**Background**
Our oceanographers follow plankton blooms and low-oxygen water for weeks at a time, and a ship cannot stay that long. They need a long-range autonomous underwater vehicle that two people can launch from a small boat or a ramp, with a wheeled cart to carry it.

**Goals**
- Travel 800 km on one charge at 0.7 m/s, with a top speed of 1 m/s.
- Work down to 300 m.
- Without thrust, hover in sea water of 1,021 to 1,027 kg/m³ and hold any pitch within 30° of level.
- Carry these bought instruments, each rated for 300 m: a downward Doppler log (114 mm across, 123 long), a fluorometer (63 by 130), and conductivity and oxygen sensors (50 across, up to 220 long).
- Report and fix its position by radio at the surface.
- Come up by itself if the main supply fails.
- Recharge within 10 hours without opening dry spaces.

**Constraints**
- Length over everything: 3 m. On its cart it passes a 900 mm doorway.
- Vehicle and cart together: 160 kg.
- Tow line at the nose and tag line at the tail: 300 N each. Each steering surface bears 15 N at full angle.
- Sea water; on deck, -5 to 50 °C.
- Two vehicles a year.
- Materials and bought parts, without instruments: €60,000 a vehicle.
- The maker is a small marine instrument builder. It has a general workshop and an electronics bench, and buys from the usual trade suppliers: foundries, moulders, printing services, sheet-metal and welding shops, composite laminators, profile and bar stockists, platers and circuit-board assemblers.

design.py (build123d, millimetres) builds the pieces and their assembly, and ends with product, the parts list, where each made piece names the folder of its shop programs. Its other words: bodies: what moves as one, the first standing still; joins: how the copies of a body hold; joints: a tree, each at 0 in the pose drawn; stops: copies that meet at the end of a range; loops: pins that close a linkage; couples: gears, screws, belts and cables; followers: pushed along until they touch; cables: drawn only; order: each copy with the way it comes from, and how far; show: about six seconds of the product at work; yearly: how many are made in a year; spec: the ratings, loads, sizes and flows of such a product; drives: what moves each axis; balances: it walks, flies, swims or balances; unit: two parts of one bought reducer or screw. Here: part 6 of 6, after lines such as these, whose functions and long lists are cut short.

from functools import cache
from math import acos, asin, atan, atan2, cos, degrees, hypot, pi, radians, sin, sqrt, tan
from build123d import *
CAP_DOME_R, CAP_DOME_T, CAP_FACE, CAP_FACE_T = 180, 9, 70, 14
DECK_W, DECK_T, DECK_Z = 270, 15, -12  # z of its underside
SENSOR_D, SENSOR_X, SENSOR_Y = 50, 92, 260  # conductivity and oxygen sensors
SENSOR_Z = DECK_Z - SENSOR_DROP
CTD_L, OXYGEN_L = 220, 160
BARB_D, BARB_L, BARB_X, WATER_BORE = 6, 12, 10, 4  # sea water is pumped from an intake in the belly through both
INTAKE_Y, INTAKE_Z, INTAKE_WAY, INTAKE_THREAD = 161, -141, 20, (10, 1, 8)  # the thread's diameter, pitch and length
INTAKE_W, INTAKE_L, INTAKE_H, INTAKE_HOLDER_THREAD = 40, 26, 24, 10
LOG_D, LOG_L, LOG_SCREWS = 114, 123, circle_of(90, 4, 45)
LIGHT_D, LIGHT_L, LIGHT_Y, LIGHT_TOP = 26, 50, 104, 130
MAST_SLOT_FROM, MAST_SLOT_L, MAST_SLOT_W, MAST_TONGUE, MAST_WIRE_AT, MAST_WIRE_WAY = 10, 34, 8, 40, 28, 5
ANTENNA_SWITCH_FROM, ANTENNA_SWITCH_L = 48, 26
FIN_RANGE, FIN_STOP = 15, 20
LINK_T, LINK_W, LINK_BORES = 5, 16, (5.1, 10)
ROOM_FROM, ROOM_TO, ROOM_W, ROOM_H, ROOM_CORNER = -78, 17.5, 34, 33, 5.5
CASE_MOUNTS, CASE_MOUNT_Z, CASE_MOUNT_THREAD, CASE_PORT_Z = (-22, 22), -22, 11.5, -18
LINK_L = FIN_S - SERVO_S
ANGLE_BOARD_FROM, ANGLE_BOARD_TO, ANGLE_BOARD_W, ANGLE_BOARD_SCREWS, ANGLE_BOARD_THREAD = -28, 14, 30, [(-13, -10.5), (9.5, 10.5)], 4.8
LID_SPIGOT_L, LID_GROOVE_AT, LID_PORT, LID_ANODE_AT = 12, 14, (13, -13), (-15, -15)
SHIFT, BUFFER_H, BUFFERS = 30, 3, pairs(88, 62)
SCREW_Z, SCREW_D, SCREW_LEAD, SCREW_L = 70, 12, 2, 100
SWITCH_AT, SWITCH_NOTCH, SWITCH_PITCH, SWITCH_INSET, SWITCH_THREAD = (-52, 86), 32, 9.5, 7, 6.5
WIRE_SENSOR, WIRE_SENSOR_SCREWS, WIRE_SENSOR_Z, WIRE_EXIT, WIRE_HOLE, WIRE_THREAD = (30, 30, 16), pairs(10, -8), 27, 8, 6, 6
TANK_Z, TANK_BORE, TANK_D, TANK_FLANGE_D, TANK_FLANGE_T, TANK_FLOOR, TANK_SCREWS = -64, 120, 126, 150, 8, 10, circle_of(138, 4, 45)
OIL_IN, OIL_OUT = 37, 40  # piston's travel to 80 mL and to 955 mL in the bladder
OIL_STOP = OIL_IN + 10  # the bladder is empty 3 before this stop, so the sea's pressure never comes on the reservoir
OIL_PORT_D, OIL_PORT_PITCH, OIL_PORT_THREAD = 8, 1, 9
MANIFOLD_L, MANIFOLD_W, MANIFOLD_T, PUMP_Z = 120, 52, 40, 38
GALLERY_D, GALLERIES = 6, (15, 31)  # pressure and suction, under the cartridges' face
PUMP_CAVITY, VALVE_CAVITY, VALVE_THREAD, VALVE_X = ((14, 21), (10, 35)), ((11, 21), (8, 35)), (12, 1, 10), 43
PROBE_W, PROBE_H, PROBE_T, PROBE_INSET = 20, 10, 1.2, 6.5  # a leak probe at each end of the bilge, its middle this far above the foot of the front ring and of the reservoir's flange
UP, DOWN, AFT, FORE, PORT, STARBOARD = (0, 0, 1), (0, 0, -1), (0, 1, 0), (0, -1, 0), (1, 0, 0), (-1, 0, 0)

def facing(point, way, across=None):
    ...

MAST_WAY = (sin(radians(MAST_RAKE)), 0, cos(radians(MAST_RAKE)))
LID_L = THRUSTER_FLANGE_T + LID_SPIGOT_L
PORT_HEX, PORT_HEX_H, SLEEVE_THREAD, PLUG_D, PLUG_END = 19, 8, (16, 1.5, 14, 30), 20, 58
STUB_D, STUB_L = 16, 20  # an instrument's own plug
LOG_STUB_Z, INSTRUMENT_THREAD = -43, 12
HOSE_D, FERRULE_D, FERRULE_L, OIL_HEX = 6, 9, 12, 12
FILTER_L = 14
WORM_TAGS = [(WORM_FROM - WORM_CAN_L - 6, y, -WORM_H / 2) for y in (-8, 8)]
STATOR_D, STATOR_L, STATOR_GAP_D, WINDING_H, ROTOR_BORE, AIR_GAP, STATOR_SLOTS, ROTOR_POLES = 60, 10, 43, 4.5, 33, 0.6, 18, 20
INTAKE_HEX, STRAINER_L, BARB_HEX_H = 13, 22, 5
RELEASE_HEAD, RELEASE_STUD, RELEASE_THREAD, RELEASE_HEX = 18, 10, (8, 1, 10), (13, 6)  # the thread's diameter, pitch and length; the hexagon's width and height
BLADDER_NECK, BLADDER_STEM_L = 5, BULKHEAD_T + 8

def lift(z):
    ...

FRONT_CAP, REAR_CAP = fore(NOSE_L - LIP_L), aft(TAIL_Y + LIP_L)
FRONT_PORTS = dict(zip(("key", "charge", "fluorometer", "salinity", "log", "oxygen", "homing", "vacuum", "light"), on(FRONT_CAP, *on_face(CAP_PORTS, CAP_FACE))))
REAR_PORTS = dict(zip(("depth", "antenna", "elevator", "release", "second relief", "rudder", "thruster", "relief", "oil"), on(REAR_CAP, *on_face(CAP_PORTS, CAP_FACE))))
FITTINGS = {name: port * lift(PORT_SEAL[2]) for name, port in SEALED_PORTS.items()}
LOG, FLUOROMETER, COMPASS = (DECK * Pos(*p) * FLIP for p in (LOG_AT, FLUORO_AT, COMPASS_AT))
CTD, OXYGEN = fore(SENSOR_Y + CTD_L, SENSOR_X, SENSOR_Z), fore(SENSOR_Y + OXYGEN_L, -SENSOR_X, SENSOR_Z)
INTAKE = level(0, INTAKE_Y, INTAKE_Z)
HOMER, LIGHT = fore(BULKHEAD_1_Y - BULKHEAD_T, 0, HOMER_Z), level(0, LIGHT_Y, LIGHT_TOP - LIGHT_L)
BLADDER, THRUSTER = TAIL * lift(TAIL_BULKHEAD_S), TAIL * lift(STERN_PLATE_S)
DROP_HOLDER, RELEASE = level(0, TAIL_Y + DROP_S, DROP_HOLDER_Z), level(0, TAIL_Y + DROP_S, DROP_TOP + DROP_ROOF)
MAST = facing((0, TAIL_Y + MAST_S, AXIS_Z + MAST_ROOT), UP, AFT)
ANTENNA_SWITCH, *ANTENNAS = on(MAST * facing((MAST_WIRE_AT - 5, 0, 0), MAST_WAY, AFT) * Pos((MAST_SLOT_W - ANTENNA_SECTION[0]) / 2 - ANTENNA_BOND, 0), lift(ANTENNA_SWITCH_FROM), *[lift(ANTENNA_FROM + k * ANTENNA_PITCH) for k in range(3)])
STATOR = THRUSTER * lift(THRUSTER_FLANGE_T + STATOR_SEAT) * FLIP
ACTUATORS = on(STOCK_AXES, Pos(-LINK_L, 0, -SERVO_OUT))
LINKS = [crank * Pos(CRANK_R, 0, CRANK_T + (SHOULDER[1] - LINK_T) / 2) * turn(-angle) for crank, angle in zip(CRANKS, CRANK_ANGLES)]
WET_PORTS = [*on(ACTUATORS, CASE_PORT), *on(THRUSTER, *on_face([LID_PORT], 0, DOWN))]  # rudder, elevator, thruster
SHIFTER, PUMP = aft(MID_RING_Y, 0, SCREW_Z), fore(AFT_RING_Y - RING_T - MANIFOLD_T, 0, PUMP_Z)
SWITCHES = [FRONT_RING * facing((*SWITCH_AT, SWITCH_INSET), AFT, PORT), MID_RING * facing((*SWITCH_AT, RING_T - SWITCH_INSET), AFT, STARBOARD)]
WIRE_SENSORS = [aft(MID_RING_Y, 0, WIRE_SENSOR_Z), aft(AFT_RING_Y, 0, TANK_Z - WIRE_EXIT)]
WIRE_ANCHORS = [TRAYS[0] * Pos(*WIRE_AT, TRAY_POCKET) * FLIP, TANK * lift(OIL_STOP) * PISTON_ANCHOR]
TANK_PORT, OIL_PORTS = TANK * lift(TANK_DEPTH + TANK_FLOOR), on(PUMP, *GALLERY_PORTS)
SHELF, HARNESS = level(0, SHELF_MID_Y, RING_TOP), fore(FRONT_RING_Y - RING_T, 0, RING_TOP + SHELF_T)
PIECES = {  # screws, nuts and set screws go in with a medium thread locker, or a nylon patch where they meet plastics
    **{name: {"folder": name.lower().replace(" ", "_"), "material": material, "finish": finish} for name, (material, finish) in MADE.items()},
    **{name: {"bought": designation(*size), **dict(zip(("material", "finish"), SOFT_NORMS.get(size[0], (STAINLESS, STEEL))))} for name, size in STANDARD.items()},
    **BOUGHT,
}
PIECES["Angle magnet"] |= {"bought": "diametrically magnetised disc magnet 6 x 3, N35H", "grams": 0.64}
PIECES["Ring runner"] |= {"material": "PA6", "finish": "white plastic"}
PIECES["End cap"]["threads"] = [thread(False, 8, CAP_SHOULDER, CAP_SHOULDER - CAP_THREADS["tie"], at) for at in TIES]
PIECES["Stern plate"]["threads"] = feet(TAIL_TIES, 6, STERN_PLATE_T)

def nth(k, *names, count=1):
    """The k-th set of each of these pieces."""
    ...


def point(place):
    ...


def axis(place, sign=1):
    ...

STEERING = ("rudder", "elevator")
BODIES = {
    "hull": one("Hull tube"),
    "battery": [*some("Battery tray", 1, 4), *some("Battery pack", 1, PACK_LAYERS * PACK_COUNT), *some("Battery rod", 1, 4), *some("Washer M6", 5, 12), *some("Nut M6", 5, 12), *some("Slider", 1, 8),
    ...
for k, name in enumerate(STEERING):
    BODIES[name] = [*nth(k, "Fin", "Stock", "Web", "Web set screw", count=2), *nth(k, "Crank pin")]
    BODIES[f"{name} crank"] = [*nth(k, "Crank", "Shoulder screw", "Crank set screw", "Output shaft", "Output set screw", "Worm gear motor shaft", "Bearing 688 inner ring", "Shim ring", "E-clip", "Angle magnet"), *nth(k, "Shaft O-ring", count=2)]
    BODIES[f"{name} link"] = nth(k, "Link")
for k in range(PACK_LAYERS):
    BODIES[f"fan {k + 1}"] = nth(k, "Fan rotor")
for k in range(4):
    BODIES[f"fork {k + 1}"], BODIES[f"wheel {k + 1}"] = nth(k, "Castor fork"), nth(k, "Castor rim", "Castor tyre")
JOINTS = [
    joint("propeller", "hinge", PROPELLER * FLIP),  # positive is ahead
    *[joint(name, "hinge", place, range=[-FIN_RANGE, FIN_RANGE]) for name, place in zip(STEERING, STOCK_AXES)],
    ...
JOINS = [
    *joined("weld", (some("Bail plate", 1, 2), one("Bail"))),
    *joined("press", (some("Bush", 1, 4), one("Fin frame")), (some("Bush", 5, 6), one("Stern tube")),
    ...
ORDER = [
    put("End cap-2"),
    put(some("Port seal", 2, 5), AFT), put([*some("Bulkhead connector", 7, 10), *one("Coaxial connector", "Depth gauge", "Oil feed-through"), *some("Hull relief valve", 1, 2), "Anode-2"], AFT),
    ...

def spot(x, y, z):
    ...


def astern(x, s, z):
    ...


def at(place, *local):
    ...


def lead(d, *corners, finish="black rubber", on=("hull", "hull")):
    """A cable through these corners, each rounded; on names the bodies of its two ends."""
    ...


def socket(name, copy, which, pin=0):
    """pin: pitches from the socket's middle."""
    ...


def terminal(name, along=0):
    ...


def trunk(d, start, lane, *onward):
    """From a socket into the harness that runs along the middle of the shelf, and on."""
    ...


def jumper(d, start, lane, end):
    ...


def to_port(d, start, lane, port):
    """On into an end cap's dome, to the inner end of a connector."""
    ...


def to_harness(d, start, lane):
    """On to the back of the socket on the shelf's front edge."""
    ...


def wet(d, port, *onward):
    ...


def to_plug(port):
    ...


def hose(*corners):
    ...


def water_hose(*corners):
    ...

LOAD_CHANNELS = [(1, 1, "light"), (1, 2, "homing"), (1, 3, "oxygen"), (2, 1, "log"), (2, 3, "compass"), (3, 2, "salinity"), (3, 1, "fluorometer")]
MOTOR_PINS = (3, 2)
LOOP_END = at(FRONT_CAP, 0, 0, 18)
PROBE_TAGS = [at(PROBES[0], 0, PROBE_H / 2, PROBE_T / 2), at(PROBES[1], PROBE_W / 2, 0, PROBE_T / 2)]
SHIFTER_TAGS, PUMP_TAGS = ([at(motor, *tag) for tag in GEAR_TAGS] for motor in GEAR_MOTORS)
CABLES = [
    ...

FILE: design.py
    jumper(4, socket("Power board", 1, "computer"), (2, 110), terminal("Main computer", 30)), jumper(4, socket("Power board", 1, "loads"), (-8, 112), socket("Load board", 2, "in")),
    jumper(4, socket("Load board", 2, "on"), (-8, 116), socket("Load board", 1, "in")), jumper(4, socket("Load board", 1, "on"), (6, 114), socket("Load board", 3, "in")),
    jumper(5, socket("Power board", 1, "motors"), (9, 108), socket("Motor board", 1, "in")), jumper(5, socket("Motor board", 1, "on"), (8, 113), socket("Motor board", 2, "in")),
    jumper(3, socket("Load board", 3, "on"), (-12, 119), socket("Release board", 1, "in")), jumper(5, socket("Power board", 1, "thruster"), (3, 107), terminal("Thruster controller", -20)),
    jumper(3, socket("Load board", 3, 3), (13, 112), terminal("Radio modem", -20)), to_port(3, socket("Load board", 2, 2), (-3, 122), FITTINGS["depth"]),
    *[jumper(1.6, socket("Release board", 1, "cells", pin), (4 * pin - 13, 109), terminal("Release battery", 20 * pin)) for pin in (0.5, -0.5)],
    *[to_harness(3, socket("Load board", board, channel), (-10 + 3.4 * k, 117)) for k, (board, channel, _) in enumerate(LOAD_CHANNELS)],
    lead(10, at(HARNESS, 0, 0, 16), *[at(FRONT_CAP, x, z, -deep) for x, z, deep in ((0, 55, 26), (-92, 40, 25), (-80, -75, 24), (80, -75, 22), (85, 10, 20), (0, 0, 19))], LOOP_END, finish="grey plastic"),  # service loop
    *[lead(5 if name == "charge" else 3, LOOP_END, *([] if name == "light" else [at(FRONT_CAP, 0, 0, 37), at(port, 0, 0, 37 - CAP_FACE)]), at(port, 0, 0, -CAP_FACE_T), finish="grey plastic")
      for name, port in FRONT_PORTS.items() if name != "vacuum"],
    to_port(4, terminal("Radio modem", 20), (0, 118), REAR_PORTS["antenna"]), to_port(5, terminal("Thruster controller", 20), (10, 110), REAR_PORTS["thruster"]),
    to_port(4, socket("Motor board", 2, 1), (6, 116), REAR_PORTS["rudder"]), to_port(4, socket("Motor board", 2, 2), (-5, 116), REAR_PORTS["elevator"]),
    to_port(3, socket("Release board", 1, "wire"), (-10, 114), REAR_PORTS["release"]),
    trunk(PROBE_T, terminal("Main computer", -30), (20, 103), spot(20, 890, 103), spot(55, 880, 103), spot(55, 814, 103), spot(80, 814, 80), spot(80, 814, -76), spot(0, 814, -96),
          spot(0, PROBE_TAGS[0].Y, -96), PROBE_TAGS[0]),
    trunk(PROBE_T, terminal("Main computer", -20), (16.5, 102), spot(16.5, 1550, 102), spot(16.5, 1550, 88), spot(80, 1550, 70), spot(80, 1630, -85), spot(45, 1630, -122), PROBE_TAGS[1]),
    # shifter and buoyancy engine
    *[trunk(2, socket("Motor board", 1, 1, pin), (tag.X, 104), spot(tag.X, 1560, 104), spot(tag.X, 1560, SCREW_Z), tag) for pin, tag in zip(MOTOR_PINS, SHIFTER_TAGS)],
    *[trunk(2, socket("Motor board", 1, 2, pin), (-18, 104 + k), spot(-18, 1424, 104), spot(-36 + k, 1424, 88), spot(-36 + k, 1430, PUMP_Z), spot(tag.X, 1445, PUMP_Z), tag) for k, pin, tag in zip((0, 2.5), MOTOR_PINS, PUMP_TAGS)],
    trunk(3, socket("Motor board", 1, "valve"), (14, 105), spot(14, 1575, 105), spot(14, 1575, 80), spot(VALVE_X, 1575, 80), spot(VALVE_X, 1575, PUMP_Z + 12)),
    trunk(2.5, socket("Motor board", 1, 1), (-15, 108), spot(-15, 1410, 108), spot(-40, 1410, 100), spot(-40, 1402, WIRE_SENSOR_Z), at(WIRE_SENSORS[0], WIRE_SENSOR[0] / 2, 0, 10)),
    trunk(2.5, socket("Motor board", 1, 2), (14, 109), spot(14, 1695, 109), spot(14, 1695, TANK_Z - WIRE_EXIT), spot(0, 1685, TANK_Z - WIRE_EXIT), at(WIRE_SENSORS[1], 0, 0, WIRE_SENSOR[2])),
    trunk(2, socket("Motor board", 1, 1, -3), (-20, 106), spot(-20, 1416, 106), spot(SWITCH_AT[0], 1416, SWITCH_AT[1] + 4), at(SWITCHES[1], 0.8, -9.3, 3.2)),
    trunk(2, socket("Motor board", 1, 1, -2), (-16, 103), spot(-16, 862, 103), spot(SWITCH_AT[0], 862, 103), spot(SWITCH_AT[0], 800, 103), spot(SWITCH_AT[0], 800, SWITCH_AT[1] + 3), at(SWITCHES[0], 0.8, -9.3, 3.2)),
    lead(0.5, at(WIRE_SENSORS[0], 0, WIRE_EXIT, 0), at(WIRE_ANCHORS[0], 0, 0, 2.5), finish="steel", on=("hull", "battery")),
    lead(0.5, at(WIRE_SENSORS[1], 0, WIRE_EXIT, 0), at(WIRE_ANCHORS[1], 0, 0, 2.5), finish="steel", on=("hull", "piston")),
    hose(at(OIL_PORTS[0], 0, 0, 6 + FERRULE_L), at(OIL_PORTS[0], 0, 0, 41), spot(98, 1690, 26), at(FITTINGS["oil"], 0, 0, -56), at(FITTINGS["oil"], 0, 0, -CAP_FACE_T - FERRULE_L)),
    hose(at(OIL_PORTS[3], 0, 0, FILTER_L + 8), at(OIL_PORTS[3], 0, 0, 46), spot(-90, 1460, -20), at(TANK_PORT, 0, 0, 48), at(TANK_PORT, 0, 0, 6 + FERRULE_L)),
    hose(at(FITTINGS["oil"], 0, 0, PORT_HEX_H + FERRULE_L), at(BLADDER, 0, 0, -BLADDER_STEM_L - FERRULE_L)),
    # nose
    wet(6, FRONT_PORTS["log"], spot(0, 585, DECK_Z + LOG_STUB_Z), at(LOG, 0, -LOG_D / 2 - STUB_L, -LOG_STUB_Z)),
    *[wet(6, FRONT_PORTS[port], spot(place.position.X, 590, SENSOR_Z), at(place, 0, 0, -STUB_L)) for port, place in (("salinity", CTD), ("oxygen", OXYGEN))],
    wet(5, FRONT_PORTS["fluorometer"], spot(6, 590, 24), at(FLUOROMETER, 0, 0, -36), at(FLUOROMETER, 0, 0, -DECK_T)),
    wet(4, FRONT_PORTS["fluorometer"], spot(4, 590, 14), at(COMPASS, 0, 0, -31), at(COMPASS, 0, 0, -DECK_T)),
    wet(5, FRONT_PORTS["homing"], spot(-9, 590, 18), spot(-9, 215, 18), at(HOMER, 0, 0, -STUB_L - 25), at(HOMER, 0, 0, -STUB_L)),
    wet(4, FRONT_PORTS["light"], spot(-4, 590, 31), spot(-4, 210, 31), spot(0, 175, 62), spot(0, LIGHT_Y, 62), LIGHT.position),
    water_hose(at(INTAKE, 0, 0, INTAKE_H + BARB_HEX_H + BARB_L), at(INTAKE, 0, 0, 72), spot(SENSOR_X + BARB_X, INTAKE_Y + 6, SENSOR_Z), at(CTD, BARB_X, 0, CTD_L + BARB_L)),
    water_hose(at(CTD, -BARB_X, 0, CTD_L + BARB_L), at(CTD, -BARB_X, 0, CTD_L + 62), at(OXYGEN, BARB_X, 0, OXYGEN_L + 62), at(OXYGEN, BARB_X, 0, OXYGEN_L + BARB_L)),
    # tail
    wet(4, REAR_PORTS["antenna"], astern(-104, 164, 42), astern(-104, 92, 60), astern(-30, 92, 112), *[at(MAST * facing((MAST_WIRE_AT, 0, 0), MAST_WAY), 0, 0, along) for along in (-100, ANTENNA_SWITCH_FROM)]),
    lead(1.8, at(ANTENNA_SWITCH, 0, 3, ANTENNA_SWITCH_L), at(ANTENNAS[0], 0, 3, 0)),
    *[lead(1.8, at(ANTENNA_SWITCH, y, -5, ANTENNA_SWITCH_L), at(ANTENNA_SWITCH, y, -5, ANTENNA_SWITCH_L + 4), at(ANTENNAS[0], y, -9.5, -4), at(antenna, y, -9.5, -12), at(antenna, y, -4, -4), at(antenna, y, -4, 0))
      for y, antenna in zip((-1, 1), ANTENNAS[1:])],
    wet(5, REAR_PORTS["elevator"], astern(-92, 192, -28), astern(-92, 240, -28), *to_plug(WET_PORTS[1])),
    wet(5, REAR_PORTS["rudder"], astern(92, 192, -36), astern(92, 238, -36), astern(70, 252, -85), *to_plug(WET_PORTS[0])),
    wet(7, REAR_PORTS["thruster"], astern(92, 192, -20), astern(92, 384, -20), astern(-LID_PORT[0], 388, LID_PORT[1]), at(WET_PORTS[2], 0, 0, PLUG_END)),
    wet(4, REAR_PORTS["release"], at(RELEASE, 0, 0, 38), at(RELEASE, 0, 0, RELEASE_HEAD)),
    *[lead(1, at(case, ROOM_FROM, tag[1] / 2, CASE_PORT_Z + 2), at(case, *tag), finish="red plastic") for case in ACTUATORS for tag in WORM_TAGS],
    *[lead(1.6, at(case, ROOM_FROM, 0, CASE_PORT_Z - 2), at(case, ROOM_FROM + 6, 0, CASE_PORT_Z - 2), at(case, ROOM_FROM + 14, 0, 4 - ROOM_H), at(case, ANGLE_BOARD_FROM, 0, 4 - ROOM_H)) for case in ACTUATORS],
    lead(3, at(THRUSTER, *LID_PORT, CAP_FACE_T), at(THRUSTER, *LID_PORT, LID_L + 4), at(STATOR, 15, 20, STATOR_L + WINDING_H), finish="red plastic"),
    lead(1.6, at(THRUSTER, LID_PORT[0] + 2, LID_PORT[1] + 2, CAP_FACE_T), at(THRUSTER, LID_PORT[0] + 2, LID_PORT[1] + 2, LID_L + 4), at(STATOR, 24, 6, STATOR_L + WINDING_H + 1.2)),
]

product = {
    "name": "Long-range autonomous underwater vehicle on its cart",
    "yearly": 2,
    "pieces": PIECES,
    "bodies": BODIES,
    "joins": JOINS,
    "joints": JOINTS,
    "loops": [{"between": [f"{name} link", name], "at": point(link * Pos(LINK_L, 0, LINK_T / 2)), "axis": axis(link)} for name, link in zip(STEERING, LINKS)],
    "couples": [{"follows": "shifter screw", "drive": "battery", "ratio": 360 / SCREW_LEAD, "between": ["Lead screw-1", "Lead nut-1"], "unit": True}],
    "followers": [{"joint": "fore plunger", "between": ["Limit switch plunger-1", "Battery tray-4"], "toward": -1}, {"joint": "aft plunger", "between": ["Limit switch plunger-2", "Battery tray-1"], "toward": -1}],
    "stops": [{"joint": "battery", "at": SHIFT, "between": ["Battery tray-4", "Buffer-1"]}, {"joint": "battery", "at": -SHIFT, "between": ["Battery tray-1", "Buffer-3"]},
              {"joint": "piston", "at": OIL_OUT, "between": ["Piston-1", "Reservoir-1"]}, {"joint": "piston", "at": -OIL_STOP, "between": ["Piston-1", "Aft ring-1"]}],
    "drives": [
        {"joint": "propeller", "by": ["Thruster stator-1", "Thruster rotor-1"], "rated": 0.5, "peak": 0.9, "speed": 1800},
        *[{"joint": name, "by": nth(k, "Worm gear motor", "Worm gear motor shaft"), "rated": 1.5, "peak": 3, "speed": 18} for k, name in enumerate(STEERING)],
        {"joint": "battery", "by": ["Shifter motor-1", "Shifter motor shaft-1"], "rated": 300, "peak": 550, "speed": 0.7},
        {"joint": "pump rotor", "by": ["Pump motor-1", "Pump motor shaft-1"], "rated": 0.4, "peak": 0.64, "speed": 1800},
    ],
    "balances": True,
    "cables": CABLES,
    "order": ORDER,
    "show": [
        {"move": {"propeller": 720, "rudder": FIN_RANGE}, "seconds": 1.2, "steady": True},
        {"move": {"propeller": 1440, "rudder": -FIN_RANGE}, "seconds": 1.2, "steady": True},
        {"move": {"propeller": 2160, "rudder": 0, "elevator": FIN_RANGE, "battery": SHIFT, "piston": -OIL_IN}, "seconds": 1.2, "steady": True},
        {"move": {"propeller": 2880, "elevator": -FIN_RANGE, "battery": -SHIFT, "pump rotor": 1440, "piston": OIL_OUT}, "seconds": 1.4, "steady": True},
        {"move": {"propeller": 3600, "elevator": 0, "battery": 0, "piston": 0}, "seconds": 1, "steady": True},
    ],
    "spec": {
        "grams": 145000,
        "volts": 14.4,
        "flows": [{"of": "oil", "bar": 30, "in": point(PUMP * Pos(PUMP_CAVITY[0][0] / 2 + 2, 0, -GALLERIES[0])), "out": point(OIL_PORTS[0] * lift(-OIL_PORT_THREAD)), "bore": 2},  # pump to bladder
                  {"of": "oil", "bar": 1, "in": point(OIL_PORTS[3] * lift(-OIL_PORT_THREAD)), "out": point(PUMP * lift(-GALLERIES[1])), "bore": 2}],  # reservoir to pump
        "loads": [{"on": "Bail-1", "newtons": 300, "way": FORE}, {"on": "Tag-line eye-1", "newtons": 300, "way": AFT},  # on a tow line and a tag line
                  {"on": "Fin-3", "newtons": 15, "way": DOWN}],  # at full angle
    },
}
